Our dealers sell compact tractors to growers with one or two hectares of potatoes, most of whom still lift the crop by fork.
We want a single-row vibrating potato digger for these tractors, which leaves the tubers on the ground in a row for hand picking.

1. Volume and cost: 1,000 a year, at a factory cost of no more than €700.
2. Tractor: from 7.5 kW, with a category 1 three-point hitch. The lower-link balls have 22.4 mm bores and swing to between 570 and 620 mm apart, inside to inside. The top-link pin is 19 mm.
3. Drive: 540 rpm through a cardan shaft with a standard 1 3/8 inch six-spline hub (ISO 500 type 1). A shield must reach at least 50 mm past the end of the digger's input shaft.
4. Mass: no more than 150 kg, so that the smallest tractor can lift it.
5. Field: rows 750 to 850 mm apart, with ridges standing 150 mm above the furrows. Tubers lie up to 180 mm below the ridge top, in a band 400 mm wide. Working depth must be adjustable.
6. Load: up to 1.8 kN of soil drag at 1 to 2 km/h, with up to 35 kg of soil and crop on the machine.
7. Crop: keep every tuber of 35 mm and over, and bruise no more than 5%.
8. Soil changes within a field. The operator must be able to change how fast the crop passes through, by hand and without tools, and the setting must hold at work.
9. Life: 40 hours a season for ten seasons in wet, gritty soil, with no more than two grease points.
10. Width: no more than 1.2 m at any setting, for garden gates.
11. The maker is a farm-machinery fabrication shop. It has no foundry and no hardening furnace.

**Design reasoning**

**What the field and the tractor ask**

1. **Loads.** I raise the 1.8 kN drag to 2.1 kN for stones. The drive turns at 540 rpm, which is 9 Hz or 56.5 rad/s. Over 400 hours that makes 13 million strokes, so pivots and welds in the drive matter more than static strength.

**Getting soil out of the crop**

2. **A shaken basket, not a rod conveyor.** A conveyor with a 720 mm bed needs a loop of at least 1,440 mm. At 37 mm pitch that is 39 rods with about 78 hinged ends, all in grit. A basket needs 27 fixed rods and a few pivots, which suits the cost and grease limits.

3. **A crank, not a spinning weight on springs.** A free exciter loses stroke as the load grows. With 35 kg moving on a 15 kg basket, it would keep about 15/50, or 30%. A crank fixes both ends of the stroke.

4. **Basket.** Eleven 10 mm floor rods at 37 mm pitch leave 27 mm gaps. Two bent 45 x 8 mm straps carry them. The floor is dished, so the crop gathers towards the middle. Six 8 mm rods close each side. They are 40 mm apart across the basket's pivot nuts and closer elsewhere, which leaves 32 mm at most; four would leave 42 mm and lose 35 mm tubers. Each adds 0.26 kg to the shaken mass, so I use no more. Guard rods raise the sides at the front, where the ridge enters.

**Cutting under the ridge**

5. **Share.** It is a trough 450 mm wide inside, in 6 mm wear steel of 450 HB. This is bought hard, because we cannot harden. The walls keep the ridge together, and nine fingers carry it over the step to the basket.

6. **Draft path.** The edge lies 216 mm below the share's pivots, and the links pull 139 mm from them. The two links therefore carry 2.1 × 216/139 = 3.3 kN together, and each share pivot about 2.7 kN. The 12 mm S355 side bracket has a neck about 70 mm wide, 146 mm above that pivot: 2.7 kN × 146 mm gives about 40 MPa. The links also load the rocker, which adds 0.7 kN to the connecting rod.

**From shaft to stroke**

7. **One rocker drives both.** The crank lifts an arm 292 mm ahead of the rocker axis, and legs 380 mm long swing the basket. A 30 mm throw gives 60 × 380/292 = 78 mm of travel. A short link rocks the share the opposite way, by about 20 mm at its edge.

8. **Why the throw is 30 mm.** I want a separate crank pin, clamped by an M16 bolt, because a weld there would take the load of every stroke. Its 22 mm seat beside the 28 mm shaft bore leaves 5 mm of steel. A shorter throw would break into that wall.

9. **Rod force.** The basket's peak acceleration is 0.039 m × 56.5² = 125 m/s². With the rocker's own inertia I estimate 4.5 kN in the rod, still to be tested. Draft brings it to 5.2 kN. The rocker pin is an 18 mm stud in 42CrMo4, screwed into the arm. If its nut came loose it would see 5.2 kN × 23.5 mm, or about 213 MPa.

10. **Main bearings.** The rod pulls 78.5 mm behind the rear bearing, and the two bearings are 53 mm apart. A mean load of 3.5 kN puts 8.7 kN on the rear one. A 6207 rated at 25.5 kN lasts (25.5/8.7)³ = 25 million turns, about 780 hours. A 6205 would last about 130.

11. **Cross member.** 5.2 kN in the middle of a 572 mm span would put 76 MPa, reversing, into the 50 x 50 x 4 mm tube alone. Two 8 mm carrier plates therefore spread the load to near the rails.

**Pivots that live in grit**

12. **Rubber where the swing is small.** Ten pivots use rubber-metal bushes. They twist up to about 6 degrees each way, and nothing slides. The slope setting adds a steady 7 degrees at most to the basket's front pair.

13. **Polymer where it is large.** The slope setting turns the yoke through more than 50 degrees, too far for rubber. The hangers therefore turn on dry flanged polymer bushes.

**Settings in the field**

14. **Crop speed.** A hand crank turns an M16 screw that tilts a yoke and raises or lowers the basket's tail by about 135 mm. Pinned holes would need the basket held up while the pin is moved. The 2 mm pitch gives a lead angle of about 2.5 degrees, which locks itself. A wave washer adds drag against shaking.

15. **Depth and rows.** Each fork has three holes for its axle bolt, 32 mm apart. On a 150 mm ridge the edge runs about 150, 182 or 213 mm below the top. The wheel forks slide to tracks of 750 to 890 mm, so the wheels run in the furrows.

16. **Frame.** A U of 50 mm square tube with an arch for the top link keeps mass down and needs only two bent pieces. The hitch pins are 22 mm, with shoulders 588 mm apart.

**Making 1,000 a year**

- Plates of 4 to 25 mm are laser cut and tubes are sawn. Neither needs a tool of its own.
- Weldments are MAG welded in jigs. Bearing seats are bored after welding, and bush seats once their bosses are welded into their plates, because welding pulls them out of round.
- The input shaft is turned from toughened bar, then milled and ground on its seats.
- The share is bent from a flat blank.
- Wheel discs are drawn in a press tool, which 4,000 alike a year can carry. The shield is injection moulded.
- Welded frames and baskets are powder coated; loose turned parts are zinc plated. Seats and threads are masked.
- Bought: sealed ball bearings, rubber and polymer bushes, the rod end, semi-pneumatic tyres, tube caps and fasteners.

**Assembly**

1. Press the bushes into the welded frame, rocker and share.
2. Hang the rocker between the side brackets.
3. Fit the input shaft, bearings, circlip, key and crank web, then the crank pin with its big end.
4. Join the rod below, then screw the rocker pin through the rod end into the arm.
5. Mount the share and its links, then the yoke and screw.
6. Bolt on the basket and hangers. Tighten the rubber bushes at mid-stroke and with the slope set midway, so that they twist equally both ways.
7. Fit the wheels, forks, shield and hitch pins. Turn the drive by hand at both ends of the slope range.

**Check against the brief**

- Cost: not costed. Stock tube, laser-cut plate, catalogue bearings and the simple basket serve it, but parts and work have to be priced against the €700 before release.
- Hitch: met for these swinging links. The span lies within their 570 to 620 mm, the 22 mm pins enter the 22.4 mm bores, and the 19.3 mm top holes take the 19 mm pin. The 588 mm span and 435 mm mast height are below the standard's 683 and 460 mm, so a quick coupler will not fit.
- Drive and shield: met. The spline is standard and the shield reaches 66 mm past the shaft. Guarding behind it is missed: the crank and rod run open and could crush a hand. They need a fixed sheet guard, within the 14 kg of mass still in hand. The 25 mm rocker arm must swing about 60 mm through the guard's back, and a plain slot for that would let a hand in. How to close it there has to be worked out once the throw is settled.
- Power: to be tested. An estimated peak of 79 N·m is 4.5 kW, and the pull at 2 km/h adds about 1 kW.
- Mass: met as drawn, 136 kg of the 150 kg allowed, without the missing guard.
- Rows, depth and band: met, with tracks of 750 to 890 mm, 213 mm depth and a 450 mm share. Rows under 750 mm are out of reach.
- Drag and crop load: to be tested. The strength rests on hand sums. No draft passes through the yoke or its screw.
- Keeping 35 mm tubers: met by the gaps in the floor, 27 mm, and in the sides, 32 mm at most. It isn't shown at the guard rods, where 34 mm leaves 1 mm for weld error and spring. Their 42 mm step must come down to 40 mm or less.
- Bruising: missed as far as sums can tell, and my main doubt. A 78 mm stroke at 9 Hz is harsh, and the share's 20 mm is also long. Both follow from the 30 mm throw and the levers. The basket peaks at 0.039 × 56.5 = 2.2 m/s, the speed of a 250 mm fall, which speaks against 5%. The throw must come down, with an eccentric in place of the web and pin; digging trials must show how far it can before soil stays in the basket.
- Crop speed: by hand, met; holding at work, to be tested. With the tail wound high the basket holds the crop back, so it must be wound down until the floor is about level.
- Life: to be tested. The main bearing's 780 hours rest on the estimated rod force. The drive's welds and the rubber and polymer bushes have no life sum yet; that has to be worked out, then proved in wet grit.
- Grease points: met, one, on the rod end.
- Width: met, 930 mm at an 802 mm track and 1,020 mm at the widest track.
- Workshop: met. No piece is cast, and hard parts are bought hard.

**Open crank, harsh stroke**

The model that follows still has both. Each holds up release: the first can maim, the second spoils the crop.

design.py (build123d, millimetres) builds the pieces and their assembly, and ends with product, the parts list, where each made piece names the folder of its shop programs. Its other words: bodies: what moves as one, the first standing still; joins: how the copies of a body hold; joints: a tree, each at 0 in the pose drawn; after: joints that move first; holds_by: the pair that keeps a setting, or hand, or load; flexible: thin and springy; stops: copies that meet at the end of a range; loops: pins that close a linkage; rolls: how it runs on the floor; order: each copy with the way it comes from, and how far; show: about six seconds of the product at work; comes_out: pulls right out; along: threaded on before the wire is fixed; digs: goes into the ground; carries: the load of its use; yearly: how many are made in a year; spec: the ratings, loads, sizes and flows of such a product. Part 1 of 2:

FILE: design.py
"""Single-row vibrating potato digger for a category 1 three-point hitch."""

from math import acos, atan2, cos, degrees, radians, sin, tan

from build123d import *


# Points are (forward, up) in the frame, from the rails' middle height above the rocker axis.
# Sizes that end in _Y are measured sideways from the middle plane.
PITCH = 2.5
THIN, PLATE, THICK, WASHER, LARGE_WASHER = 8, 10, 12, 2.5, 3
PLAY = 0.3  # of a laser-cut opening round what is welded into it
CENTRE_HOLE, LEAD_IN = 3, 0.8  # depth in the ends of pins; chamfer of a bush's seat

# Frame
TUBE, SMALL_TUBE, AXLE_TUBE = (50, 50, 4, 6), (30, 30, 4, 5), (40, 40, 4, 6)  # width, height, wall, corner
HALF = TUBE[0] / 2
RAIL_Y, RAIL_FRONT, RAIL_REAR, RAIL_R = 311, 641, -402, 200
ARCH_X, ARCH_Z, ARCH_R = 613, 265, 175
CROSS_X, CROSS_LENGTH = 382, 672
BRACE_WIDTH = 46  # measured along the frame
TOP_PIN, TOP_HOLE, TOP_LUG_Y = Vector(670, 348), 19.3, 28  # ISO 730 category 1
LOW_PIN, HITCH_HOLE = Vector(664, -87), 20.5
HITCH_PIN = [(20, 42), (36, 8), (22, 76)]  # diameter and length of each step; ISO 730 category 1
LINCH_HOLE, LINCH_AT = 12, 101
HITCH_Y = RAIL_Y - HALF  # shoulders 588 apart: the narrow span of compact tractors, for links that swing, not for a quick coupler
RIB_X, RIB_LENGTH, RIB_WIDTH, RIB_LEAN = 150, 265, 20, 8

# Rubber-metal bushes 14 x 40 in welded bosses
BOLT_HOLE, BUSH_D, BUSH_GRIP, BUSH_LENGTH, SLEEVE_LENGTH = 14.5, 40, 0.08, 30, 38
BOSS_D, BOSS_LENGTH, SPIGOT_D = 52, 22, 45
BOSS, BOSS_HOLE = [(BOSS_D, BOSS_LENGTH), (SPIGOT_D, BUSH_LENGTH - BOSS_LENGTH)], SPIGOT_D + PLAY  # the bush lies flush at both ends
PROUD = (SLEEVE_LENGTH - BUSH_LENGTH) / 2
OUTER_Y = 306  # inner face of brackets, hangers and the legs' feet
CLAMP_Y = OUTER_Y - BOSS_LENGTH - PROUD  # outer face of what their bushes carry
INNER_Y = CLAMP_Y - PLATE
LINK_Y = INNER_Y - BOSS_LENGTH - PROUD + SLEEVE_LENGTH

# The hangers follow the tilt, so they turn freely: two flanged bushes run on a sleeve that the bolt clamps
HANGER_BUSH, HANGER_FLANGE, HANGER_PLAY = (25, 28, 16), (35, 1.5), 0.5  # bore, outside, length; diameter, thickness; end play
HANGER_SLEEVE = (HANGER_BUSH[0], SLEEVE_LENGTH - LARGE_WASHER, BOLT_HOLE)  # diameter, length, bore
HANGER_EYE = HANGER_SLEEVE[1] - 2 * HANGER_FLANGE[1] - HANGER_PLAY
HANGER_EYE_Y = CLAMP_Y + LARGE_WASHER + HANGER_FLANGE[1] + HANGER_PLAY / 2
HANGER_BOSS = [(44, OUTER_Y - HANGER_EYE_Y), (38, HANGER_EYE_Y + HANGER_EYE - OUTER_Y)]

# Linkage
ROCKER_AXIS, SHARE_AXIS = Vector(0, -61), Vector(179, -319)
LINK_REAR, LINK_FRONT = Vector(-46, -113), Vector(81, -148)
SIEVE_FRONT, SIEVE_SPAN, SIEVE_SLOPE = Vector(-44, -439), 586, 5.5
SIEVE_REAR = SIEVE_FRONT + Vector(-SIEVE_SPAN, 0).rotate(Axis.Z, -SIEVE_SLOPE)

# Rocker
BEAM, BEAM_AT = (80, 40, 4, 6), Vector(41, -6)
ARM_THICK, BALL, BALL_WIDTH = 25, Vector(292, 157), 23
PIN_D, PIN_PILOT, PIN_TAIL, PIN_NOSE = 18, 16, (16, 28), 24  # a stud: its plain length and M16 tail in the arm, and its M18 nose
PIN_SEAT, PIN_TAP, PIN_DRILL = 20, 48, (14, 54)  # depths of the arm's bore and thread; diameter and depth of the core hole
SPACER_D, SPACER, SPACER_BORE = 25, 12, 18.5
ARM_TIP = Vector(BALL.X - BALL_WIDTH / 2 - SPACER, BALL.Y)
ROCKER_PIN = [PIN_TAIL, (PIN_D, PIN_PILOT + 2 * SPACER + BALL_WIDTH + PIN_NOSE)]
GUSSET_THICK, GUSSET_LEAN, GUSSET_FOOT = 6, 53, Vector(74, 14)
LEG_BEND_Z, LEG_BEND, LEG_BEND_R = -108, 30, 25  # the leg is cranked outward below this height
LEG_RISE = (LEG_BEND_R + PLATE / 2) * (1 - cos(radians(LEG_BEND)))
LEG_SLOPE = (OUTER_Y - INNER_Y - 2 * LEG_RISE) / sin(radians(LEG_BEND))
LEG_DROP = (2 * LEG_BEND_R + PLATE) * sin(radians(LEG_BEND)) + LEG_SLOPE * cos(radians(LEG_BEND))
LEG_UPPER, LEG_LOWER = (-49, 35), (-54, 36)  # rear and front edge at the two bends

# Drive
SHAFT_Z, THROW, CRANK_X = -135, 30, 325
MAIN_BEARING, ROD_BEARING, WHEEL_BEARING = (35, 72, 17), (25, 52, 15), (20, 47, 14)
SEAT_GRIP, PRESS_GRIP = 0.02, 0.04  # interference of an outer ring that is pressed in, and of fits that hold by themselves
HOUSING_X, HOUSING_D, HOUSING_LENGTH, LIP, LIP_HEIGHT = 357, 85, 85, 5, 4
RELIEF_D, BEARING_SPACER = 72.2, (71.9, 63)  # between the main bearings, whose seats are J7; the spacer pushes the rear one home
WEB_THICK, WEB_HUB, WEB_EYE, WEB_BORE = 20, 28, 24, 28
SHAFT = [(WEB_BORE + PRESS_GRIP, WEB_THICK), (35.01, 34), (42, 36), (35.01, 20), (34.8, 80)]
SHAFT_LENGTH = sum(length for _, length in SHAFT)
TEETH, TOOTH, ROOT_D, SPLINE_LENGTH = 6, 8.56, 28.9, 72  # ISO 500 type 1, 1 3/8 inch: shaft 34.8, teeth 8.53 to 8.60
FLANK_Y, CUTTER = 14, 6
LOCK_AT, LOCK_D, LOCK_R = 38, 29.4, 6.8  # groove for the cardan yoke's locking pin
KEY_WIDTH, KEY_HEIGHT, KEY_LENGTH, KEY_SEAT, KEY_ROOF = 8, 7, 18, 10, 17.3  # DIN 6885
CRANK_BOLT, PIN_SOCKET = (16, 70), (22, 3.5)  # the bolt clamps the hollow crank pin to the web, where a spigot centres it
CRANK_PIN, CRANK_PIN_BORE = [(25.01, 2 * ROD_BEARING[2]), (31, 18), (PIN_SOCKET[0] - 0.02, 3)], 16.5
BIG_END_D, BIG_END_LENGTH, BIG_END_RIM = 76, 40, (85, 3)
BIG_END = [BIG_END_RIM, (BIG_END_D, BIG_END_LENGTH - BIG_END_RIM[1])]
MAIN_CLIP, ROD_CLIP = (75, 2.65, 2.5), (55, 2.15, 2)  # groove, its width, ring
EYE_BUSH, EYE_RING = (16, 18, 20), (12, 16, 22)  # bore, outside, length; the cross bolt clamps the ring, and the bush runs on it
EYE_RISE, EYE_D, EYE_WIDTH, EYE_HALF, EYE_CHAMFER = 56, 32, EYE_RING[2] - 0.5, 15, 5
EYE = Vector(BALL.X, SHAFT_Z - THROW + EYE_RISE)
HEAD_R, HEAD_THICK, HEAD_LENGTH, HEAD_SHANK, HEAD_COLLAR, HEAD_TAP, BALL_R = 23, 16.5, 71, 25, (27, 10), 32, 15.9
ROD_D, ROD_PITCH, ROD_THREAD, ROD_ENTRY, ROD_NUT = 18, 1.5, 44, 26, (27, 9)
ROD_LENGTH = BALL.Y - HEAD_LENGTH + ROD_ENTRY - EYE.Y + EYE_HALF
CARRIER_R, CARRIER_REACH, CARRIER_TOE = 65, 240, 10  # the carriers spread the crank's load to near the rails
GUARD_PCD, GUARD_HOLE, GUARD_SCREW, GUARD_OPENING = 114, 6.6, 6, 96  # the opening clears the housing's weld
GUARD_WALL, GUARD_BASE, GUARD_CONE, GUARD_MOUTH, GUARD_LIP = 3, 67, (94, 138), (98, 174), 2  # radius, and length from the base

# Share, measured from the middle of its cutting edge
SHARE_WIDTH, SHARE_THICK, SHARE_R, SHARE_SLOPE = 450, 6, 60, 17.5
SHARE_LENGTH, SHARE_HEIGHT, SHARE_SWEEP, SHARE_RAKE = 285, 275, 30, 35
SHARE_Y = SHARE_WIDTH / 2 + SHARE_THICK
BEVEL, LAND, WALL_BEVEL = 20, 1, 220  # one bevel, along the floor, round the bends and so far up the walls
FINGERS, FINGER_PITCH, FINGER_LENGTH, FINGER_LAP = 9, 40, 100, 25
WEB_WIDTH, WEB_HEIGHTS, WEB_LEAN = 44, (-32, 70), 12  # stand-offs between share and arm

# Sieve, measured from the line through its pivots
STRAP_WIDTH, STRAP_THICK, STRAP_CORNER, DISH, DISH_R, DISH_Z = 45, 8, 28, 9, 1000, -94
FRONT_TOP, REAR_TOP = 168, 82
FLOOR_D, FLOOR_RODS, FLOOR_PITCH, FLOOR_LENGTH = 10, 11, 37, 720
APRON_THICK, APRON_Z, APRON_GAP = 4, -33, 12  # closes the front, clear of the share over the whole stroke
SIDE_D, SIDE_TOP, SIDE_STEPS, SIDE_LENGTH = 8, 72, (0, 26, 52, 92, 121, 150), 660  # the widest step passes the pivots' nuts
RODS_X, GUARD_STEP, GUARD_BEND, GUARD_R, GUARD_FOOT, GUARD_LENGTHS = 20, 42, 40, 16, 24, (440, 300)

# Tilt yoke, measured from its pivot, and its screw
YOKE_AXIS, YOKE_TILT, YOKE_TUBE_X, YOKE_REACH, YOKE_SLOT, YOKE_LUG = Vector(-443, -52), 11, -39, 152, 80, 83
YOKE_HOLE, YOKE_LENGTH, END_PLAY = 12.3, 2 * CLAMP_Y + 4, 0.75
YOKE_SLEEVE = (18, THIN + 2 * END_PLAY, 12.2)  # diameter, length, bore; clamped to the ear, so that the arm turns on it
EAR_Y = CLAMP_Y - 1.5 * THIN - END_PLAY
HANGER_TOP = YOKE_AXIS + Vector(-YOKE_REACH, 0).rotate(Axis.Z, YOKE_TILT)
NUT_AT = YOKE_AXIS + Vector(YOKE_TUBE_X, YOKE_LUG).rotate(Axis.Z, YOKE_TILT)
THRUST_AT, LUG_Y, LUG_R = Vector(-405, 51), 20, 28
THRUST_D, THRUST_FLATS, THRUST_HOLE, NUT_D, TRUNNION_LENGTH, TRUNNION_PLAY = 32, 26, 12.5, 36, 56, 0.2
THRUST_CLIP, NUT_CLIP, CLIP_Y = (30.3, 1.6, 1.5), (34, 1.85, 1.75), LUG_Y + THIN / 2 + 0.2  # DIN 471: groove, its width, ring
TILT_SCREW, TILT_THREAD = [(12, 50), (16, 168)], 142
TILT_STEEP, TILT_WORK, TILT_FLAT = -7300, 7200, 7900  # degrees of the screw: the floor rises 12, -1 and -1.5 degrees against the frame
WAVE_GAP = 0.6  # a wave washer's drag keeps the screw from shaking round
LEVER_LENGTH, LEVER_TURN, GRIP_LENGTH, GRIP_ENDS, GRIP_EDGE = 75, 16, 56, (18, 24), 3
GRIP_PIN = (12, 56)  # diameter and length

# Wheels
AXLE_TUBE_AT, AXLE_TUBE_LENGTH, SET_BOLT_Y, SET_HOLE = Vector(-313, -45), 640, 250, 13
STUB_AT, STUB_LENGTH = AXLE_TUBE_AT + Vector(-1, 1), 260  # in the rear top corner of the axle tube
AXLE, HOLE_PITCH, FORK_LEAN = Vector(-257, -348), 32, 8
WHEEL_Y, FORK_GAP, WHEEL_R, WHEEL_TURN = 401, 94, 210, 17
DISC_THICK, HUB_D, HUB_LENGTH, HUB_BORE = 1.5, 58, 70, 40
HUB_SEAT = (HUB_D + 2 * PRESS_GRIP, 11)  # knurled where the disc is pressed on
HUB = [HUB_SEAT, (68, HUB_LENGTH - 2 * HUB_SEAT[1]), HUB_SEAT]
DISC = [(0, 24), (42, 24), (118, 0), (146, 0), (152, 26), (160, 28), (166, 35), (171, 35)]  # radius and height, tyre side
DISC_FILLET, RIM_BOLTS, RIM_PCD, RIM_HOLE = 5, 6, 264, 8.5
RIB_FROM, RIB_TO, RIB_R, RIB_HEIGHT = 62, 104, 6, 2
TYRE_HALF, TREAD_GROOVES, TYRE_SQUEEZE = 37, (7, 21), 1
TYRE_BASE, TYRE_HOLLOW, TYRE_VENT = 18, (180, 38, 40, 14), 4  # half width; radius, height, width and corner of the hollow
AXLE_SLEEVE = [(20.01, 26), (26, 42), (20.01, 26)]
AXLE_SPACER = (26, (FORK_GAP - HUB_LENGTH) / 2, 20.5)  # diameter, length, bore

SHARE_AHEAD, SHARE_LIFT = 505, 0.4  # the edge's middle: ahead of the wheels, and above the floor that its ends rest on
SHARE_EDGE = AXLE + Vector(SHARE_AHEAD, SHARE_LIFT - WHEEL_R).rotate(Axis.Z, PITCH)
UP = (Align.CENTER, Align.CENTER, Align.MIN)
DOWN = (Align.CENTER, Align.CENTER, Align.MAX)


def xy(point):
    return point.X, point.Y


def heading(vector):
    return degrees(atan2(vector.Y, vector.X))


def outline(*corners):
    """The face inside a belt laid anticlockwise round circles (x, y, r); a negative r is an inside corner."""
    runs = []
    for (ax, ay, ar), (bx, by, br) in zip(corners, corners[1:] + corners[:1]):
        a, b = Vector(ax, ay), Vector(bx, by)
        out = Vector(1, 0).rotate(Axis.Z, heading(b - a) - degrees(acos((ar - br) / (b - a).length)))
        runs.append((a + out * ar, b + out * br))
    with BuildSketch() as sketch:
        with BuildLine():
            for (start, end), (following, _) in zip(runs, runs[1:] + runs[:1]):
                Line(start, end)
                if (following - end).length > 1e-6:
                    TangentArc(end, following, tangent=end - start)
        make_face()
    return sketch.sketch


def plate(shape, thickness, holes=(), window=None):
    """A flat piece about its middle plane, with round holes (x, y, d) and one other opening."""
    with BuildPart() as part:
        with BuildSketch():
            add(shape)
            for x, y, d in holes:
                with Locations((x, y)):
                    Circle(d / 2, mode=Mode.SUBTRACT)
            if window:
                add(window, mode=Mode.SUBTRACT)
        extrude(amount=thickness / 2, both=True)
    return part.part


def tube_seat(size, x, y):
    """The opening in a plate that a tube passes through."""
    width, height, _, corner = size
    return Pos(x, y) * RectangleRounded(width + PLAY, height + PLAY, corner)


def tube_section(size):
    width, height, wall, corner = size
    with BuildSketch() as sketch:
        RectangleRounded(width, height, corner)
        RectangleRounded(width - 2 * wall, height - 2 * wall, corner - wall, mode=Mode.SUBTRACT)
    return sketch.sketch


def tube(size, length):
    with BuildPart() as part:
        add(tube_section(size).faces())
        extrude(amount=length / 2, both=True)
    return part.part


def hoop_line(depth, radius):
    """The centre line of a U: its ends stand on y = 0 and its crown lies at y = depth."""
    with BuildLine() as line:
        FilletPolyline((RAIL_Y, 0), (RAIL_Y, depth), (-RAIL_Y, depth), (-RAIL_Y, 0), radius=radius)
    return line.wire()


def hoop(depth, radius):
    with BuildPart() as part:
        with BuildSketch(Plane.XZ.shift_origin((RAIL_Y, 0, 0))):
            add(tube_section(TUBE))
        sweep(path=hoop_line(depth, radius))
    return part.part


def steps_outline(steps, end=1.0, edge=0.5):
    """Points (r, z) along a stepped shaft, with its ends and shoulders chamfered."""
    points, z = [], 0
    sizes = [0] + [d for d, _ in steps] + [0]
    for before, (d, length), after in zip(sizes, steps, sizes[2:]):
        first, last = (end if not other else edge if d > other + 2 * edge else 0 for other in (before, after))
        points += [(d / 2 - first, z), (d / 2, z + first)] if first else [(d / 2, z)]
        z += length
        points += [(d / 2, z - last), (d / 2 - last, z)] if last else [(d / 2, z)]
    return points


def stepped(steps, end=1.0, bore=0):
    points = steps_outline(steps, end)
    with BuildPart() as part:
        with BuildSketch(Plane.XZ):
            Polygon((bore / 2, 0), *points, (bore / 2, points[-1][1]), align=None)
        revolve()
    return part.part


def centre_drilled(pin):
    """A turned pin with a centre hole in each end."""
    with BuildPart() as part:
        add(pin)
        with Locations(*[Plane(face) for face in pin.faces().sort_by(Axis.Z)[::len(pin.faces()) - 1]]):
            Cone(0, CENTRE_HOLE * tan(radians(30)), CENTRE_HOLE, align=DOWN, mode=Mode.SUBTRACT)
    return part.part


def bush_seat(steps, bore):
    with BuildPart() as part:
        add(stepped(steps, end=0.5, bore=bore))
        chamfer(part.edges().filter_by(GeomType.CIRCLE).group_by(SortBy.RADIUS)[0], LEAD_IN)
    return part.part


def ring(bore, outside, length):
    with BuildPart() as part:
        with BuildSketch():
            Circle(outside / 2)
            Circle(bore / 2, mode=Mode.SUBTRACT)
        extrude(amount=length)
    return part.part


def rod(d, length):
    with BuildPart() as part:
        Cylinder(d / 2, length, align=DOWN)
    return part.part


# Frame


def make_main_frame():
    return hoop(RAIL_FRONT - RAIL_REAR, RAIL_R)


def make_hitch_arch():
    return hoop(ARCH_Z - HALF, ARCH_R)


def make_cross_member():
    return tube(TUBE, CROSS_LENGTH)


def make_axle_tube():
    with BuildPart() as part:
        add(tube(AXLE_TUBE, AXLE_TUBE_LENGTH))
        with BuildSketch(Plane.YZ):
            with Locations((0, SET_BOLT_Y), (0, -SET_BOLT_Y)):
                Circle(SET_HOLE / 2)
        extrude(amount=AXLE_TUBE[0], mode=Mode.SUBTRACT)
    return part.part


def make_brace():
    run, half = ARCH_X - CROSS_X, BRACE_WIDTH / 2
    return plate(outline((-half, 0, 0), (half, 0, 0), (run + half, ARCH_Z, 0), (run - half, ARCH_Z, 0)), PLATE)


def make_top_lug():
    x, z = xy(Vector(ARCH_X, ARCH_Z) - TOP_PIN)
    shape = outline((0, 0, 25), (x - 20, z + HALF, 0), (x + HALF, z + HALF, 0), (x + HALF, z - 18, 0), (x + 36, z - 18, 0))
    return plate(shape, PLATE, [(0, 0, TOP_HOLE)])


def make_hitch_plate():
    shape = outline((0, 0, 31), (-4, 41, 12), (-22, 65, -10), (-38, 104, 6), (-68, 104, 6), (-94, 90, -16),
                    (-102, 66, 6), (-42, -13, 18))
    return plate(shape, THICK, [(0, 0, HITCH_HOLE)])


def make_hitch_pin():
    with BuildPart() as part:
        add(centre_drilled(stepped(HITCH_PIN, end=2)))
        with Locations((0, 0, LINCH_AT)):
            Cylinder(LINCH_HOLE / 2, 30, rotation=(0, 90, 0), mode=Mode.SUBTRACT)
    return part.part


def make_side_bracket():
    top, foot = -HALF - ROCKER_AXIS.Y, xy(SHARE_AXIS - ROCKER_AXIS)
    shape = outline((-32, top, 0), (0, 0, 32), (38, -112, -78), (*foot, 38), (194, 0, -26), (194, top, 0))
    return plate(shape, THICK, [(0, 0, BOSS_HOLE), (*foot, BOSS_HOLE)])


def make_bracket_rib():
    half = RIB_WIDTH / 2
    return plate(outline((-half, 0, 0), (-half, -RIB_LENGTH, 0), (half, -RIB_LENGTH, 0), (half, 0, 0)), THIN)


def make_bush_boss():
    return bush_seat(BOSS, BUSH_D)


def make_yoke_ear():
    x, z = xy(AXLE_TUBE_AT - YOKE_AXIS)
    root, half = x - AXLE_TUBE[0] / 2, AXLE_TUBE[1] / 2
    shape = outline((0, 0, 20), (root - 8, z - half - 3, 6), (root + 14, z - half - 9, 0), (root + 14, z - half, 0),
                    (root, z - half, 0), (root, z + half - 1, 0))
    return plate(shape, THIN, [(0, 0, YOKE_HOLE)])


def make_screw_lug():
    x, z = xy(Vector(RAIL_REAR, 0) - THRUST_AT)
    shape = outline((0, 0, LUG_R), (x - HALF, z + HALF, 0), (x + HALF, z + HALF, 0), (x + HALF, z - 18, 0),
                    (x + 38, z - 18, 0), (x + 18, z + 16, 20))
    return plate(shape, THIN, [(0, 0, THRUST_D + TRUNNION_PLAY)])


# Drive


def guard_holes():
    return [xy(place.position) for place in PolarLocations(GUARD_PCD / 2, 4, 45)]


def make_carrier():
    top = -3 * HALF - SHAFT_Z
    shape = outline((-CARRIER_REACH, top, 0), (-CARRIER_REACH, top - CARRIER_TOE, 0), (0, 0, CARRIER_R),
                    (CARRIER_REACH, top - CARRIER_TOE, 0), (CARRIER_REACH, top, 0))
    return plate(shape, THIN, [(0, 0, HOUSING_D + PLAY), *[(x, y, GUARD_SCREW) for x, y in guard_holes()]])


def housing(steps, seat, clip, clip_at):
    """A bearing sleeve with a lip at z = 0 and a DIN 472 circlip groove."""
    with BuildPart() as part:
        add(stepped(steps, bore=round(seat) - 2 * LIP_HEIGHT))
        with Locations((0, 0, LIP)):
            Cylinder(seat / 2, sum(length for _, length in steps), align=UP, mode=Mode.SUBTRACT)
        with Locations((0, 0, clip_at)):
            Cylinder(clip[0] / 2, clip[1], align=UP, mode=Mode.SUBTRACT)
    return part.part


RELIEF_AT = LIP + MAIN_BEARING[2]
MAIN_CLIP_AT = RELIEF_AT + SHAFT[2][1] + MAIN_BEARING[2]
ROD_CLIP_AT = LIP + 2 * ROD_BEARING[2]


def make_bearing_housing():
    with BuildPart() as part:
        add(housing([(HOUSING_D, HOUSING_LENGTH)], MAIN_BEARING[1], MAIN_CLIP, MAIN_CLIP_AT))
        with Locations((0, 0, RELIEF_AT)):
            Cylinder(RELIEF_D / 2, SHAFT[2][1], align=UP, mode=Mode.SUBTRACT)
    return part.part


def make_bearing_spacer():
    return stepped([(BEARING_SPACER[0], SHAFT[2][1])], end=0.5, bore=BEARING_SPACER[1])


def make_big_end():
    return housing(BIG_END, ROD_BEARING[1] - SEAT_GRIP, ROD_CLIP, ROD_CLIP_AT)

def make_input_shaft():
    with BuildPart() as part:
        add(stepped(SHAFT, end=1.5))
        with Locations((0, 0, SHAFT_LENGTH - LOCK_AT)):
            Torus(LOCK_D / 2 + LOCK_R, LOCK_R, mode=Mode.SUBTRACT)
        for tooth in range(TEETH):  # the root of a gap, and the upper flanks of two teeth
            plane = Plane.YZ.rotated((0, 0, tooth * 360 / TEETH))
            for height, sides in (ROOT_D / 2, [0]), (TOOTH / 2, [FLANK_Y + CUTTER / 2, -FLANK_Y - CUTTER / 2]):
                with BuildSketch(plane.offset(height)):
                    with Locations([(side, SHAFT_LENGTH) for side in sides]):
                        SlotCenterToCenter(2 * SPLINE_LENGTH, CUTTER, rotation=90)
                extrude(amount=12, mode=Mode.SUBTRACT)
        with BuildSketch(Plane.YZ.offset(KEY_SEAT)):
            SlotOverall(2 * KEY_LENGTH + 2, KEY_WIDTH, rotation=90)
        extrude(amount=KEY_HEIGHT, mode=Mode.SUBTRACT)
    return part.part


def crank_web_outline():
    return outline((0, 0, WEB_HUB), (-THROW, 0, WEB_EYE))


def make_crank_web():
    with BuildPart() as part:
        add(plate(crank_web_outline(), WEB_THICK, [(0, 0, WEB_BORE), (-THROW, 0, CRANK_BOLT[0])]))
        with Locations((-THROW, 0, -WEB_THICK / 2)):
            Cylinder(PIN_SOCKET[0] / 2, PIN_SOCKET[1], align=UP, mode=Mode.SUBTRACT)
        Box(KEY_ROOF, KEY_WIDTH, WEB_THICK, align=(Align.MIN, Align.CENTER, Align.CENTER), mode=Mode.SUBTRACT)
        Cylinder(4, WEB_HUB + 1, rotation=(0, 90, 0), align=UP, mode=Mode.SUBTRACT)  # M8 set screw
    return part.part


def make_crank_pin():
    return stepped(CRANK_PIN, end=0.5, bore=CRANK_PIN_BORE)


def make_big_end_lug():
    foot = ((BIG_END_D / 2) ** 2 - (EYE_RING[2] / 2) ** 2) ** 0.5 - EYE_RISE
    return plate(outline((0, 0, 17), (-17, foot, 0), (17, foot, 0)), THIN, [(0, 0, YOKE_HOLE)])


def rod_outline():
    """Points (r, z) along the connecting rod, from below its eye."""
    eye, shank, top = EYE_D / 2, ROD_D / 2, 2 * EYE_HALF
    return [(eye - EYE_CHAMFER, 0), (eye, EYE_CHAMFER), (eye, top), (shank, top + 2 * (eye - shank)),
            (shank, ROD_LENGTH - ROD_PITCH), (shank - ROD_PITCH, ROD_LENGTH)]


def make_connecting_rod():
    """One piece with its eye."""
    with BuildPart() as part:
        with BuildSketch(Plane.XZ):
            Polygon((0, 0), *rod_outline(), (0, ROD_LENGTH), align=None)
        revolve()
        Box(EYE_D + 1, EYE_WIDTH, ROD_LENGTH, align=UP, mode=Mode.INTERSECT)
        with Locations((0, 0, EYE_HALF)):
            Cylinder(EYE_BUSH[1] / 2, EYE_D, rotation=(90, 0, 0), mode=Mode.SUBTRACT)
    return part.part


def make_guard():
    (cone_r, cone_z), (mouth_r, mouth_z), wall, lip = GUARD_CONE, GUARD_MOUTH, GUARD_WALL, GUARD_LIP
    hole = GUARD_OPENING / 2
    with BuildPart() as part:
        with BuildSketch(Plane.XZ) as section:
            Polygon((hole, 0), (GUARD_BASE, 0), (cone_r, cone_z), (mouth_r - 1, cone_z + 1), (mouth_r, mouth_z - 2 * lip),
                    (mouth_r + lip, mouth_z - lip), (mouth_r + lip, mouth_z), (mouth_r - wall, mouth_z),
                    (mouth_r - 1 - wall, cone_z + 1 + wall), (cone_r - wall + 0.5, cone_z + wall),
                    (GUARD_BASE - wall + 0.5, wall), (hole, wall), align=None)
            fillet(section.vertices().group_by(Axis.Y)[1].sort_by(Axis.X)[-1], wall / 2)
        revolve()
        with Locations(guard_holes()):
            Cylinder(GUARD_HOLE / 2, wall, align=UP, mode=Mode.SUBTRACT)
    return part.part


# Rocker


def make_rocker_beam():
    return tube(BEAM, 2 * INNER_Y)


def arm_blank():
    """The arm as cut, with 1 mm of stock on its tip."""
    tip, z = xy(ARM_TIP - BEAM_AT)
    shape = outline((-48, -28, 6), (40, -28, 6), (256, -38, -168), (tip - 2, z - 21, 3), (tip - 5, z + 17, 6), (175, 158, 21), (20, 26, 75))
    return plate(shape, ARM_THICK, [(-8, 56, 42)], tube_seat(BEAM, 0, 0))


def make_rocker_arm():
    """Its tip is faced, bored and tapped for the pin, so that no weld lies near the rod's load."""
    blank = arm_blank()
    with BuildPart() as part:
        add(blank)
        with Locations(Pos(ARM_TIP - BEAM_AT) * Rot(0, 90, 0)):
            Cylinder(2 * PIN_D, 2, align=UP, mode=Mode.SUBTRACT)
            for d, depth in (PIN_D, PIN_SEAT), (PIN_TAIL[0], PIN_TAP), PIN_DRILL:
                Cylinder(d / 2, depth, align=DOWN, mode=Mode.SUBTRACT)
    return part.part


def make_gusset():
    return plate(outline((0, 0, 0), (170, 0, 0), (170, 6, 0), (186, 178, -168), (6, 172, 0), (0, 172, 0)), GUSSET_THICK)


def make_rocker_pin():
    return stepped(ROCKER_PIN, end=1.5)


def make_pin_spacer():
    return stepped([(SPACER_D, SPACER)], end=0.5, bore=SPACER_BORE)


def leg_faces():
    """The three flats of a rocker leg: head (from the rocker axis), slope and foot (each from its upper bend)."""
    link, (rear, front), (low_rear, low_front) = xy(LINK_REAR - ROCKER_AXIS), LEG_UPPER, LEG_LOWER
    eye = xy(SIEVE_FRONT - ROCKER_AXIS - Vector(0, LEG_BEND_Z - LEG_DROP))
    head = outline((rear, LEG_BEND_Z, 0), (front, LEG_BEND_Z, 0), (72, -72, -42), (80, 30, 10), (80, 72, 10), (2, 72, 10),
                   (-40, 2, -20), (*link, 32), (rear - 10, -94, -10))
    slope = outline((low_rear, -LEG_SLOPE, 0), (low_front, -LEG_SLOPE, 0), (38, -18, 9), (front, 0, 0), (rear, 0, 0))
    foot = outline((low_front, 0, 0), (low_rear, 0, 0), (*eye, 32))
    head -= [Circle(BOLT_HOLE / 2), Pos(*link) * Circle(BOSS_HOLE / 2)]
    return head, slope, foot - Pos(*eye) * Circle(BOSS_HOLE / 2)


def make_rocker_leg_right():
    head, slope, foot = leg_faces()
    first = Axis((0, LEG_BEND_Z, PLATE + LEG_BEND_R), (1, 0, 0))
    on_slope = Pos(first.position) * Rot(-LEG_BEND, 0, 0) * Pos(0, 0, -PLATE - LEG_BEND_R)
    second = Axis((on_slope * Pos(0, -LEG_SLOPE, -LEG_BEND_R)).position, (1, 0, 0))
    with BuildPart() as part:
        extrude(head, PLATE, dir=(0, 0, 1))
        revolve(part.faces().sort_by(Axis.Y)[0], first.reverse(), LEG_BEND)
        extrude(on_slope * slope, PLATE, dir=Plane(on_slope).z_dir)
        revolve(part.faces().sort_by(Axis.Y)[0], second, LEG_BEND)
        extrude(Pos(0, LEG_BEND_Z - LEG_DROP, OUTER_Y - INNER_Y) * foot, PLATE, dir=(0, 0, 1))
    return part.part


def make_rocker_leg_left():
    return mirror(make_rocker_leg_right(), Plane.XY)


# Share


def share_wall():
    """A side wall above its bend, as (forward, up)."""
    top_front = SHARE_SWEEP - (SHARE_HEIGHT - SHARE_R) * tan(radians(SHARE_RAKE))
    return outline((-SHARE_LENGTH, SHARE_R, 0), (SHARE_SWEEP, SHARE_R, 0), (top_front - 8, SHARE_HEIGHT - 15, 15),
                   (-250, SHARE_HEIGHT - 25, 25), (-318, 225, 12))


def make_share():
    flat, run = SHARE_Y - SHARE_R, (SHARE_THICK - LAND) / tan(radians(BEVEL))
    raked = Plane((SHARE_SWEEP, SHARE_Y, SHARE_R)).rotated((0, -SHARE_RAKE, 0))  # square to a wall's edge
    with BuildPart() as part:
        with BuildSketch(Plane.YZ.offset(-SHARE_LENGTH)):  # the bend between floor and wall
            with Locations((flat, SHARE_R)):
                Circle(SHARE_R)
                Circle(SHARE_R - SHARE_THICK, mode=Mode.SUBTRACT)
                Rectangle(SHARE_R, SHARE_R, align=(Align.MIN, Align.MAX), mode=Mode.INTERSECT)
        extrude(amount=SHARE_LENGTH + SHARE_SWEEP)
        for turn in range(0, 91, 15):  # the bevelled edge sweeps forward round the bend
            with BuildSketch(Pos(SHARE_SWEEP * turn / 90, flat, SHARE_R) * Rot(90 + turn, 0, 0) * Pos(0, -SHARE_R)):
                Polygon((0, LAND), (-2 * run, 2 * SHARE_THICK - LAND), (2 * SHARE_SWEEP, 2 * SHARE_THICK - LAND),
                        (2 * SHARE_SWEEP, -SHARE_THICK), (0, -SHARE_THICK), align=None)
        loft(mode=Mode.SUBTRACT)
        with BuildSketch(Plane.XZ):
            Polygon((-SHARE_LENGTH, 0), (0, 0), (0, LAND), (-run, SHARE_THICK), (-SHARE_LENGTH, SHARE_THICK), align=None)
        extrude(amount=-flat)
        with BuildSketch(Plane.XZ.offset(-SHARE_Y)):
            add(share_wall())
        extrude(amount=SHARE_THICK)
        with BuildSketch(raked):
            Polygon((-run, -SHARE_THICK), (0, -SHARE_THICK), (0, -LAND), align=None)
        extrude(amount=WALL_BEVEL, mode=Mode.SUBTRACT)
        mirror(about=Plane.XZ)
    return part.part


def make_share_arm():
    pin = xy(LINK_FRONT - SHARE_AXIS)
    shape = outline((0, -16, 28), (-30, 160, 32), (*pin, 32), (-82, 106, -30))
    return plate(shape, PLATE, [(0, 0, BOLT_HOLE), (*pin, BOSS_HOLE)])


def make_share_web():
    return plate(Rectangle(WEB_WIDTH, INNER_Y - SHARE_Y), PLATE)


def make_finger():
    return rod(FLOOR_D, FINGER_LENGTH)


def make_share_link():
    centres = (LINK_FRONT - LINK_REAR).length
    return plate(outline((0, 0, 22), (centres, 0, 22)), THIN, [(0, 0, BOLT_HOLE), (centres, 0, BOLT_HOLE)])


# Sieve


def basket_line(inset, top):
    """The dished section of the sieve, at a distance inside the straps' outer face."""
    half, low = CLAMP_Y - inset, DISH_Z + inset / cos(radians(DISH))
    corner, r = low + half * tan(radians(DISH)), STRAP_CORNER + STRAP_THICK - inset
    with BuildLine() as line:
        FilletPolyline((-half, top), (-half, corner), (0, low), (half, corner), (half, top), radius=[r, DISH_R - inset, r])
    return line.wire()


def strap(top):
    middle = basket_line(STRAP_THICK / 2, top)
    with BuildPart() as part:
        with BuildSketch(Plane.XZ.offset(-top).shift_origin(middle @ 0)):
            Rectangle(STRAP_THICK, STRAP_WIDTH)
        sweep(path=middle)
        Cylinder(BOLT_HOLE / 2, 3 * CLAMP_Y, rotation=(0, 90, 0), mode=Mode.SUBTRACT)
    return part.part


def make_front_strap():
    return strap(FRONT_TOP)


def make_rear_strap():
    return strap(REAR_TOP)


def make_apron():
    half = SHARE_Y + APRON_GAP
    with BuildSketch() as shape:
        with BuildLine():
            add(basket_line(0, SIDE_TOP))
            Line((CLAMP_Y, SIDE_TOP), (-CLAMP_Y, SIDE_TOP))
        make_face()
        with Locations((0, APRON_Z)):
            RectangleRounded(2 * half, 2 * half, SHARE_R + APRON_GAP, align=(Align.CENTER, Align.MIN), mode=Mode.SUBTRACT)
    return plate(shape.sketch, APRON_THICK)


def make_floor_rod():
    return rod(FLOOR_D, FLOOR_LENGTH)


def make_side_rod():
    return rod(SIDE_D, SIDE_LENGTH)


def guard_line(length):
    """Runs back along the sieve's side and bends down onto the rod below."""
    drop = GUARD_STEP - SIDE_D
    run = drop / tan(radians(GUARD_BEND))
    with BuildLine() as line:
        FilletPolyline((0, 0), (-length, 0), (-length - run, -drop), (-length - run - GUARD_FOOT, -drop), radius=GUARD_R)
    return line.wire()


def guard_rod(length):
    with BuildPart() as part:
        with BuildSketch(Plane.YZ):
            Circle(SIDE_D / 2)
        sweep(path=guard_line(length))
    return part.part


def make_long_guard_rod():
    return guard_rod(GUARD_LENGTHS[0])


def make_short_guard_rod():
    return guard_rod(GUARD_LENGTHS[1])


def make_hanger():
    centres = (HANGER_TOP - SIEVE_REAR).length
    shape = outline((0, 0, 30), (40, -38, -20), (centres - 40, -38, -20), (centres, 0, 30), (centres - 40, 38, -20), (40, 38, -20))
    return plate(shape, THIN, [(x, 0, HANGER_BOSS[1][0] + PLAY) for x in (0, centres)])


def make_hanger_boss():
    return bush_seat(HANGER_BOSS, HANGER_BUSH[1])


def make_hanger_sleeve():
    return stepped([HANGER_SLEEVE[:2]], end=0.5, bore=HANGER_SLEEVE[2])


# Tilt yoke and screw


def make_yoke_tube():
    return tube(SMALL_TUBE, YOKE_LENGTH)


def make_yoke_arm():
    shape = outline((0, 0, 22), (-56, 0, 27), (-YOKE_REACH, 0, 21), (-56, 0, 27))
    slot = Pos(YOKE_SLOT / 2 - YOKE_REACH, 0) * SlotCenterToCenter(YOKE_SLOT, BOLT_HOLE)
    return plate(shape, THIN, [(0, 0, YOKE_SLEEVE[0] + PLAY)], tube_seat(SMALL_TUBE, YOKE_TUBE_X, 0) + slot)


def make_yoke_sleeve():
    return stepped([YOKE_SLEEVE[:2]], end=0.5, bore=YOKE_SLEEVE[2])


def make_yoke_lug():
    half = SMALL_TUBE[0] / 2
    foot, seat, side = -YOKE_LUG, half - YOKE_LUG, half + PLAY / 2
    shape = outline((0, 0, LUG_R), (-27, foot, 0), (-side, foot, 0), (-side, seat, 0), (side, seat, 0), (side, foot, 0), (27, foot, 0))
    return plate(shape, THIN, [(0, 0, NUT_D + TRUNNION_PLAY)])


def trunnion(d, clip):
    """A pin with a circlip groove outside each lug."""
    with BuildPart() as part:
        add(Pos(0, 0, -TRUNNION_LENGTH / 2) * centre_drilled(stepped([(d, TRUNNION_LENGTH)], end=0.5)))
        with Locations((0, 0, CLIP_Y), (0, 0, -CLIP_Y - clip[1])):
            add(ring(clip[0], d + 1, clip[1]), mode=Mode.SUBTRACT)
    return part.part


def make_thrust_trunnion():
    with BuildPart() as part:
        add(trunnion(THRUST_D, THRUST_CLIP))
        with Locations((THRUST_FLATS / 2 + 5, 0), (-THRUST_FLATS / 2 - 5, 0)):
            Box(10, THRUST_D, THRUST_FLATS, mode=Mode.SUBTRACT)
        Cylinder(THRUST_HOLE / 2, THRUST_D, rotation=(0, 90, 0), mode=Mode.SUBTRACT)
    return part.part


def make_trunnion_nut():
    with BuildPart() as part:
        add(trunnion(NUT_D, NUT_CLIP))
        Cylinder(TILT_SCREW[1][0] / 2, NUT_D, rotation=(0, 90, 0), mode=Mode.SUBTRACT)
    return part.part


def make_tilt_screw():
    return stepped(TILT_SCREW, end=1.5)


def make_crank_lever():
    shape = outline((0, 0, 24), (64, -94, -80), (LEVER_LENGTH, 0, 14), (64, 94, -80))
    return plate(shape, THIN, [(0, 0, TILT_SCREW[1][0] + PLAY), (LEVER_LENGTH, 0, GRIP_PIN[0] + PLAY)])


def make_grip_pin():
    return rod(*GRIP_PIN)


def make_grip():
    with BuildPart() as part:
        Cone(GRIP_ENDS[0] / 2, GRIP_ENDS[1] / 2, GRIP_LENGTH, align=UP)
        fillet(part.edges().sort_by(Axis.Z)[-1], GRIP_EDGE)
        Cylinder(GRIP_PIN[0] / 2 - 0.2, GRIP_PIN[1] - THIN + 2, align=UP, mode=Mode.SUBTRACT)
    return part.part


# Wheels


def make_stub():
    return tube(SMALL_TUBE, STUB_LENGTH)


def make_fork_leg():
    axle = AXLE - STUB_AT
    shape = outline((-23, 17, 8), (-23, -32, 6), (-32, -56, -12), (*xy(axle), 24), (23, 19, 8))
    holes = [(*xy(axle + Vector(0, n * HOLE_PITCH).rotate(Axis.Z, FORK_LEAN)), BOLT_HOLE) for n in range(3)]
    return plate(shape, THIN, holes, tube_seat(SMALL_TUBE, 0, 0))


def disc_line(lift):
    """Corners and corner radii of the disc's section, so far out from its tyre side."""
    points = [Vector(point) for point in DISC]
    normals = [(b - a).normalized().rotate(Axis.Z, 90) for a, b in zip(points, points[1:])]
    pairs = list(zip(normals[:1] + normals, normals + normals[-1:]))
    corners = [xy(point + (a + b) * lift / (1 + a.dot(b))) for point, (a, b) in zip(points, pairs)]
    return corners, [DISC_FILLET + (DISC_THICK / 2 - lift) * (1 if a.cross(b).Z > 0 else -1) for a, b in pairs[1:-1]]


def disc_form(lift, reach=DISC[-1][0]):
    """All that lies under one face of the disc, with the six ribs."""
    corners, radii = disc_line(lift)
    rim = (reach, corners[-1][1])
    foot, crest = Vector(DISC[2]), Vector(DISC[1])
    cone = heading(crest - foot) - 180
    start = crest + Vector((RIB_FROM - crest.X) / cos(radians(cone)), RIB_HEIGHT - RIB_R).rotate(Axis.Z, cone)
    with BuildPart() as rib:
        with BuildSketch():
            with Locations(((RIB_TO - RIB_FROM) / 2, 0)):
                SlotCenterToCenter(RIB_TO - RIB_FROM, 2 * (RIB_R + lift))
            split(bisect_by=Plane.XZ)
        revolve(axis=Axis.X)
    with BuildPart() as part:
        with BuildSketch(Plane.XZ):
            with BuildLine():
                FilletPolyline(*corners[:-1], rim, radius=radii)
                Polyline(rim, (reach, -20), (0, -20), corners[0])
            make_face()
        revolve()
        with PolarLocations(0, RIM_BOLTS, 30):
            add(Pos(start.X, 0, start.Y) * Rot(0, -cone, 0) * Rot(60, 0, 0) * rib.part)
    return part.part


def make_wheel_disc():
    with BuildPart() as part:
        add(disc_form(DISC_THICK))
        add(disc_form(0), mode=Mode.SUBTRACT)
        Hole(HUB_D / 2)
        with PolarLocations(RIM_PCD / 2, RIM_BOLTS):
            Hole(RIM_HOLE / 2)
    return part.part


def make_hub():
    _, seat, depth = WHEEL_BEARING
    with BuildPart() as part:
        add(stepped(HUB, bore=HUB_BORE))
        with Locations((0, 0, 0), (0, 0, HUB_LENGTH)):
            Cylinder((seat - SEAT_GRIP) / 2, 2 * depth, mode=Mode.SUBTRACT)
    return part.part


def make_axle_sleeve():
    return stepped(AXLE_SLEEVE, end=0.5, bore=BOLT_HOLE)


def make_axle_spacer():
    return stepped([AXLE_SPACER[:2]], end=0.5, bore=AXLE_SPACER[2])

# Standard parts

HEXAGON = {8: (13, 5.3, 6.8, 9.5), 12: (18, 7.5, 10.8, 14.9), 14: (21, 8.8, 12.8, 17), 16: (24, 10, 14.8, 19.1), 18: (27, 11.5, 15.8, 20.6),
           20: (30, 12.5, 18, 22.8)}  # across flats, head, nut, nut with insert


def hexagon(flats, height):
    with BuildPart() as part:
        Cylinder(flats * 0.58, height, align=UP)
        chamfer(part.edges().filter_by(GeomType.CIRCLE), flats * 0.07)
        with BuildSketch():
            RegularPolygon(flats / 2, 6, major_radius=False)
        extrude(amount=height, mode=Mode.INTERSECT)
    return part.part


def make_bolt(d, length):
    with BuildPart() as part:
        add(hexagon(*HEXAGON[d][:2]))
        Cylinder(d / 2, length, align=DOWN)
    return part.part


def make_nut(d):
    """A full-height lock nut with a nylon insert."""
    flats, _, steel, overall = HEXAGON[d]
    with BuildPart() as part:
        add(hexagon(flats, steel))
        with Locations((0, 0, steel)):
            Cone(0.47 * flats, 0.4 * flats, overall - steel, align=UP)
        Hole(d / 2)
    return part.part


def make_plain_nut(d, flats, height):
    with BuildPart() as part:
        add(hexagon(flats, height))
        Hole(d / 2)
    return part.part


def make_socket_screw(d, length, head=0):
    with BuildPart() as part:
        Cylinder(d / 2, length, align=DOWN)
        if head:
            Cylinder(head / 2, d, align=UP)
        with BuildSketch(Plane.XY.offset(d if head else 0)):
            RegularPolygon(d / 2 - 0.5 if head else d / 4, 6, major_radius=False)
        extrude(amount=-d / 2, mode=Mode.SUBTRACT)
    return part.part


def make_bearing(size):
    """The inner and the outer ring, without balls and seals."""
    bore, outside, width = size
    race = bore + 0.32 * (outside - bore)
    return ring(bore, race, width), ring(race + 0.2, outside, width)


def make_bush():
    """The steel shell, swaged in at its ends, and the inner sleeve with its rubber."""
    with BuildPart() as core:
        Cylinder(12, SLEEVE_LENGTH, align=UP)
        with Locations((0, 0, PROUD)):
            add(stepped([(BUSH_D - 3, BUSH_LENGTH)]))
        Hole(7.1)
    return Pos(0, 0, PROUD) * ring(BUSH_D - 5, BUSH_D + BUSH_GRIP, BUSH_LENGTH) - core.part, core.part


def make_circlip(bore, outside, thickness):
    with BuildPart() as part:
        add(ring(bore, outside, thickness))
        Box(outside, bore / 5, 3 * thickness, align=(Align.MIN, Align.CENTER, Align.CENTER), mode=Mode.SUBTRACT)
    return part.part


def make_key():
    with BuildPart() as part:
        with BuildSketch(Plane.YZ):
            SlotOverall(KEY_LENGTH, KEY_WIDTH, rotation=90)
        extrude(amount=KEY_HEIGHT)
    return part.part


def make_cap(size):
    width, _, wall, corner = size
    with BuildPart() as part:
        with BuildSketch():
            RectangleRounded(width, width, corner / 2)
        extrude(amount=4)
        chamfer(part.edges().group_by(Axis.Z)[-1], 1)
        with BuildSketch():
            RectangleRounded(width - 2 * wall, width - 2 * wall, corner - wall + 1)
            RectangleRounded(width - 2 * wall - 5, width - 2 * wall - 5, 1, mode=Mode.SUBTRACT)
        extrude(amount=-14)
    return part.part


def make_hanger_bush():
    """Its flange lies below z = 0; the bore is E10 once pressed in."""
    (bore, outside, length), (flange, thickness) = HANGER_BUSH, HANGER_FLANGE
    return Pos(0, 0, -thickness) * stepped([(flange, thickness), (outside + PRESS_GRIP, length - thickness)], end=0.3, bore=bore + 0.08)


def make_rod_end():
    """The head with its grease nipple, and the ball; the shank points to -z and the bore lies along x."""
    with BuildPart() as head:
        Sphere(HEAD_R)
        Box(HEAD_THICK, 2 * HEAD_R + 1, 2 * HEAD_R + 1, mode=Mode.INTERSECT)
        with Locations((0, 0, -HEAD_LENGTH)):
            add(hexagon(*HEAD_COLLAR))
            Cylinder(HEAD_SHANK / 2, HEAD_TAP + 3, align=UP)
            Cylinder(ROD_D / 2, HEAD_TAP, align=UP, mode=Mode.SUBTRACT)
        with Locations((0, 0, HEAD_TAP + 3 - HEAD_LENGTH)):
            Cone(HEAD_SHANK / 2, HEAD_THICK / 2 - 1, HEAD_LENGTH - HEAD_TAP - HEAD_R + 2, align=UP)
        with Locations(Rot(130, 0, 0) * Pos(0, 0, HEAD_R - 2)):
            add(stepped([(8, 5), (4, 3), (6.5, 4)]))
        Sphere(BALL_R + 0.03, mode=Mode.SUBTRACT)
    with BuildPart() as ball:
        Sphere(BALL_R)
        Box(40, 40, BALL_WIDTH, mode=Mode.INTERSECT)
        Hole(PIN_D / 2 + 0.02)
    return head.part, Rot(0, 90, 0) * ball.part


def make_tyre():
    """Semi-pneumatic, as sold: the discs' rims squeeze its beads."""
    bead, radii = disc_line(TYRE_SQUEEZE)
    well, ledge = Vector(bead[3]), Vector(bead[4])
    toe = well + (ledge - well) * (TYRE_BASE - well.Y) / (ledge.Y - well.Y)
    with BuildPart() as part:
        with BuildSketch(Plane.XZ):
            with BuildLine():
                FilletPolyline(toe, *bead[4:], radius=radii[3:])
                FilletPolyline(bead[-1], (DISC[-1][0] + 10, TYRE_HALF), (WHEEL_R - 1, TYRE_HALF - 1), (WHEEL_R, 10), (WHEEL_R, 0),
                               radius=[20, 7, 100])
                Polyline((WHEEL_R, 0), (toe.X, 0), toe)
            make_face()
            with Locations([(WHEEL_R + 0.5, z) for z in TREAD_GROOVES]):
                Circle(2, mode=Mode.SUBTRACT)
            with Locations((TYRE_HOLLOW[0], 0)):
                RectangleRounded(*TYRE_HOLLOW[1:], mode=Mode.SUBTRACT)
        revolve()
        mirror(about=Plane.XY)
        Cylinder(TYRE_VENT / 2, TYRE_HOLLOW[0], rotation=(90, 0, 0), align=UP, mode=Mode.SUBTRACT)
    return part.part


# Places

POSE = Pos(0, 0, WHEEL_R) * Rot(0, PITCH, 0) * Pos(-AXLE.X, 0, -AXLE.Y)
SIDES = (-1, 1)  # right, left
SCREW_SLOPE = heading(THRUST_AT - NUT_AT)
CRANK_AT = Vector(BALL.X, SHAFT_Z - THROW)
FORK_Y = WHEEL_Y + FORK_GAP / 2  # inner face of the outer fork leg
SLEEVE_Y, LINK_BUSH_Y = CLAMP_Y + SLEEVE_LENGTH, LINK_Y - SLEEVE_LENGTH
PIVOTS = [  # the place; the bush's inner end, the bolt's head and the nut
    (ROCKER_AXIS, CLAMP_Y, SLEEVE_Y + WASHER, INNER_Y),
    (SHARE_AXIS, CLAMP_Y, SLEEVE_Y + WASHER, INNER_Y),
    (SIEVE_FRONT, CLAMP_Y, SLEEVE_Y + LARGE_WASHER, CLAMP_Y - STRAP_THICK),
    (LINK_REAR, LINK_BUSH_Y, LINK_Y + THIN + WASHER, LINK_BUSH_Y - LARGE_WASHER),
    (LINK_FRONT, LINK_BUSH_Y, LINK_Y + THIN + WASHER, LINK_BUSH_Y - LARGE_WASHER),
    (HANGER_TOP, CLAMP_Y, SLEEVE_Y + LARGE_WASHER, CLAMP_Y - THIN - WASHER),
    (SIEVE_REAR, CLAMP_Y, SLEEVE_Y + LARGE_WASHER, CLAMP_Y - STRAP_THICK)]


def at(point, y=0, turn=0):
    """Axes like the frame's at a point, turned anticlockwise as seen from the right side."""
    x, z = xy(Vector(point))
    return POSE * Pos(x, y, z) * Rot(0, -turn, 0)


def upright(point, y=0, turn=0):
    return at(point, y, turn) * Rot(90, 0, 0)


def both(point, y, turn=0):
    return [upright(point, side * y, turn) for side in SIDES]


def outward(point, y, turn=0):
    return [at(point, side * y, turn) * Rot(-90 * side, 0, 0) for side in SIDES]


def inward(point, y):
    return [place * Rot(180, 0, 0) for place in outward(point, y)]


def forward(x, z, y=0):
    """z points forward and x up."""
    return at((x, z), y) * Rot(0, 90, 0) * Rot(0, 0, 180)


def moved(places, z):
    return [place * Pos(0, 0, z) for place in places]


def spaced(count, pitch):
    return [(n - (count - 1) / 2) * pitch for n in range(count)]


def copies(piece, *places):
    return [place * piece for group in places for place in group]


if __name__ == "__main__":
    across = Rot(0, 90, 0) * Rot(0, 0, 90)  # x sideways, y up, z forward
    flipped = Rot(180, 0, 0)
    ribs = [at((RIB_X, -HALF - 0.6), side * (OUTER_Y - RIB_WIDTH / 2), RIB_LEAN) * across for side in SIDES]
    carriers = [at((CROSS_X + x, SHAFT_Z)) * across for x in (THIN - HALF, HALF - THIN / 2)]
    guard = forward(CROSS_X + HALF, SHAFT_Z)
    main_seats = [forward(HOUSING_X + z, SHAFT_Z) for z in (LIP, MAIN_CLIP_AT - MAIN_BEARING[2])]
    crank_pin = forward(CRANK_X - CRANK_PIN[0][1] - CRANK_PIN[1][1], CRANK_AT.Y)
    big_end = forward(BALL.X + BIG_END_LENGTH / 2, CRANK_AT.Y) * flipped
    rod_seats = [big_end * Pos(0, 0, LIP + n * ROD_BEARING[2]) for n in (0, 1)]
    cheek_y, ball = EYE_RING[2] / 2 + THIN, forward(*xy(BALL))
    gussets = [at(GUSSET_FOOT, side * ARM_THICK / 2, GUSSET_LEAN) * Pos(0, 0, GUSSET_THICK / 2) * Rot(0, 0, -90) * Rot(0, 90 + 90 * side, 0)
               for side in SIDES]

    share, sieve = at(SHARE_EDGE, 0, -SHARE_SLOPE), at(SIEVE_FRONT, 0, -SIEVE_SLOPE)
    webs = [at(SHARE_AXIS, side * (INNER_Y + SHARE_Y) / 2, WEB_LEAN) * Pos(-2, 0, z) for z in WEB_HEIGHTS for side in SIDES]
    fingers = [share * Pos(FINGER_LAP - SHARE_LENGTH, y, -FLOOR_D / 2) * across for y in spaced(FINGERS, FINGER_PITCH)]
    floor_line, side_line = (basket_line(STRAP_THICK + d / 2, SIDE_TOP) for d in (FLOOR_D, SIDE_D))
    rod_ends = sieve * Pos(RODS_X, 0) * across
    floor_rods = [rod_ends * Pos(floor_line @ (0.5 + s / floor_line.length)) for s in spaced(FLOOR_RODS, FLOOR_PITCH)]
    side_rods = [rod_ends * Pos(side_line @ abs(end - s / side_line.length)) for end in (0, 1) for s in SIDE_STEPS]
    guard_rods = [[sieve * Pos(RODS_X, side * (CLAMP_Y - STRAP_THICK - SIDE_D / 2), SIDE_TOP + n * GUARD_STEP) * Rot(90, 0, 0)
                   for side in SIDES] for n in (1, 2)]

    yoke_tube = YOKE_AXIS + Vector(YOKE_TUBE_X, 0).rotate(Axis.Z, YOKE_TILT)
    screw = at(THRUST_AT, 0, SCREW_SLOPE) * Rot(0, -90, 0)  # z points to the hand crank
    thrust = THRUST_FLATS / 2
    shoulder = thrust + WAVE_GAP + WASHER
    lever = screw * Pos(0, 0, shoulder + TILT_SCREW[1][1] - THIN) * Rot(0, 0, LEVER_TURN - 90)

    wheels = [upright(AXLE, side * WHEEL_Y, WHEEL_TURN) for side in SIDES]
    discs = [wheel * Rot(turn, 0, 0) for wheel in wheels for turn in (0, 180)]
    rim_holes = [wheel * hole * Rot(90 + 90 * side, 0, 0) for side, wheel in zip(SIDES, wheels) for hole in PolarLocations(RIM_PCD / 2, RIM_BOLTS)]
    wheel_seats = [disc * Pos(0, 0, HUB_LENGTH / 2 - WHEEL_BEARING[2]) for disc in discs]
    set_bolts = [forward(AXLE_TUBE_AT.X + AXLE_TUBE[0] / 2, AXLE_TUBE_AT.Y, side * SET_BOLT_Y) for side in SIDES]

    seats = [place for point, y, _, _ in PIVOTS for place in outward(point, y)]
    heads = [place for point, _, y, _ in PIVOTS for place in outward(point, y)]
    nuts = [place for point, _, _, y in PIVOTS for place in inward(point, y)]
    bushes, eyes = seats[:10], seats[10:]
    hanger_bosses = moved(eyes, HANGER_EYE_Y - CLAMP_Y)
    washers = moved(heads[:4] + heads[6:10] + nuts[10:12], -WASHER)
    large_washers = moved(heads[4:6] + heads[10:] + nuts[6:10], -LARGE_WASHER) + eyes
    shell, core = make_bush()
    rod_head, joint_ball = make_rod_end()
    main_inner, main_outer = make_bearing(MAIN_BEARING)
    rod_inner, rod_outer = make_bearing(ROD_BEARING)
    wheel_inner, wheel_outer = make_bearing(WHEEL_BEARING)

    assembly = Compound(children=[
        at((RAIL_FRONT, 0)) * Rot(0, 0, 90) * make_main_frame(),  # Main frame-1
        at((ARCH_X, HALF)) * across * make_hitch_arch(),  # Hitch arch-1
        upright((CROSS_X, -2 * HALF)) * make_cross_member(),  # Cross member-1
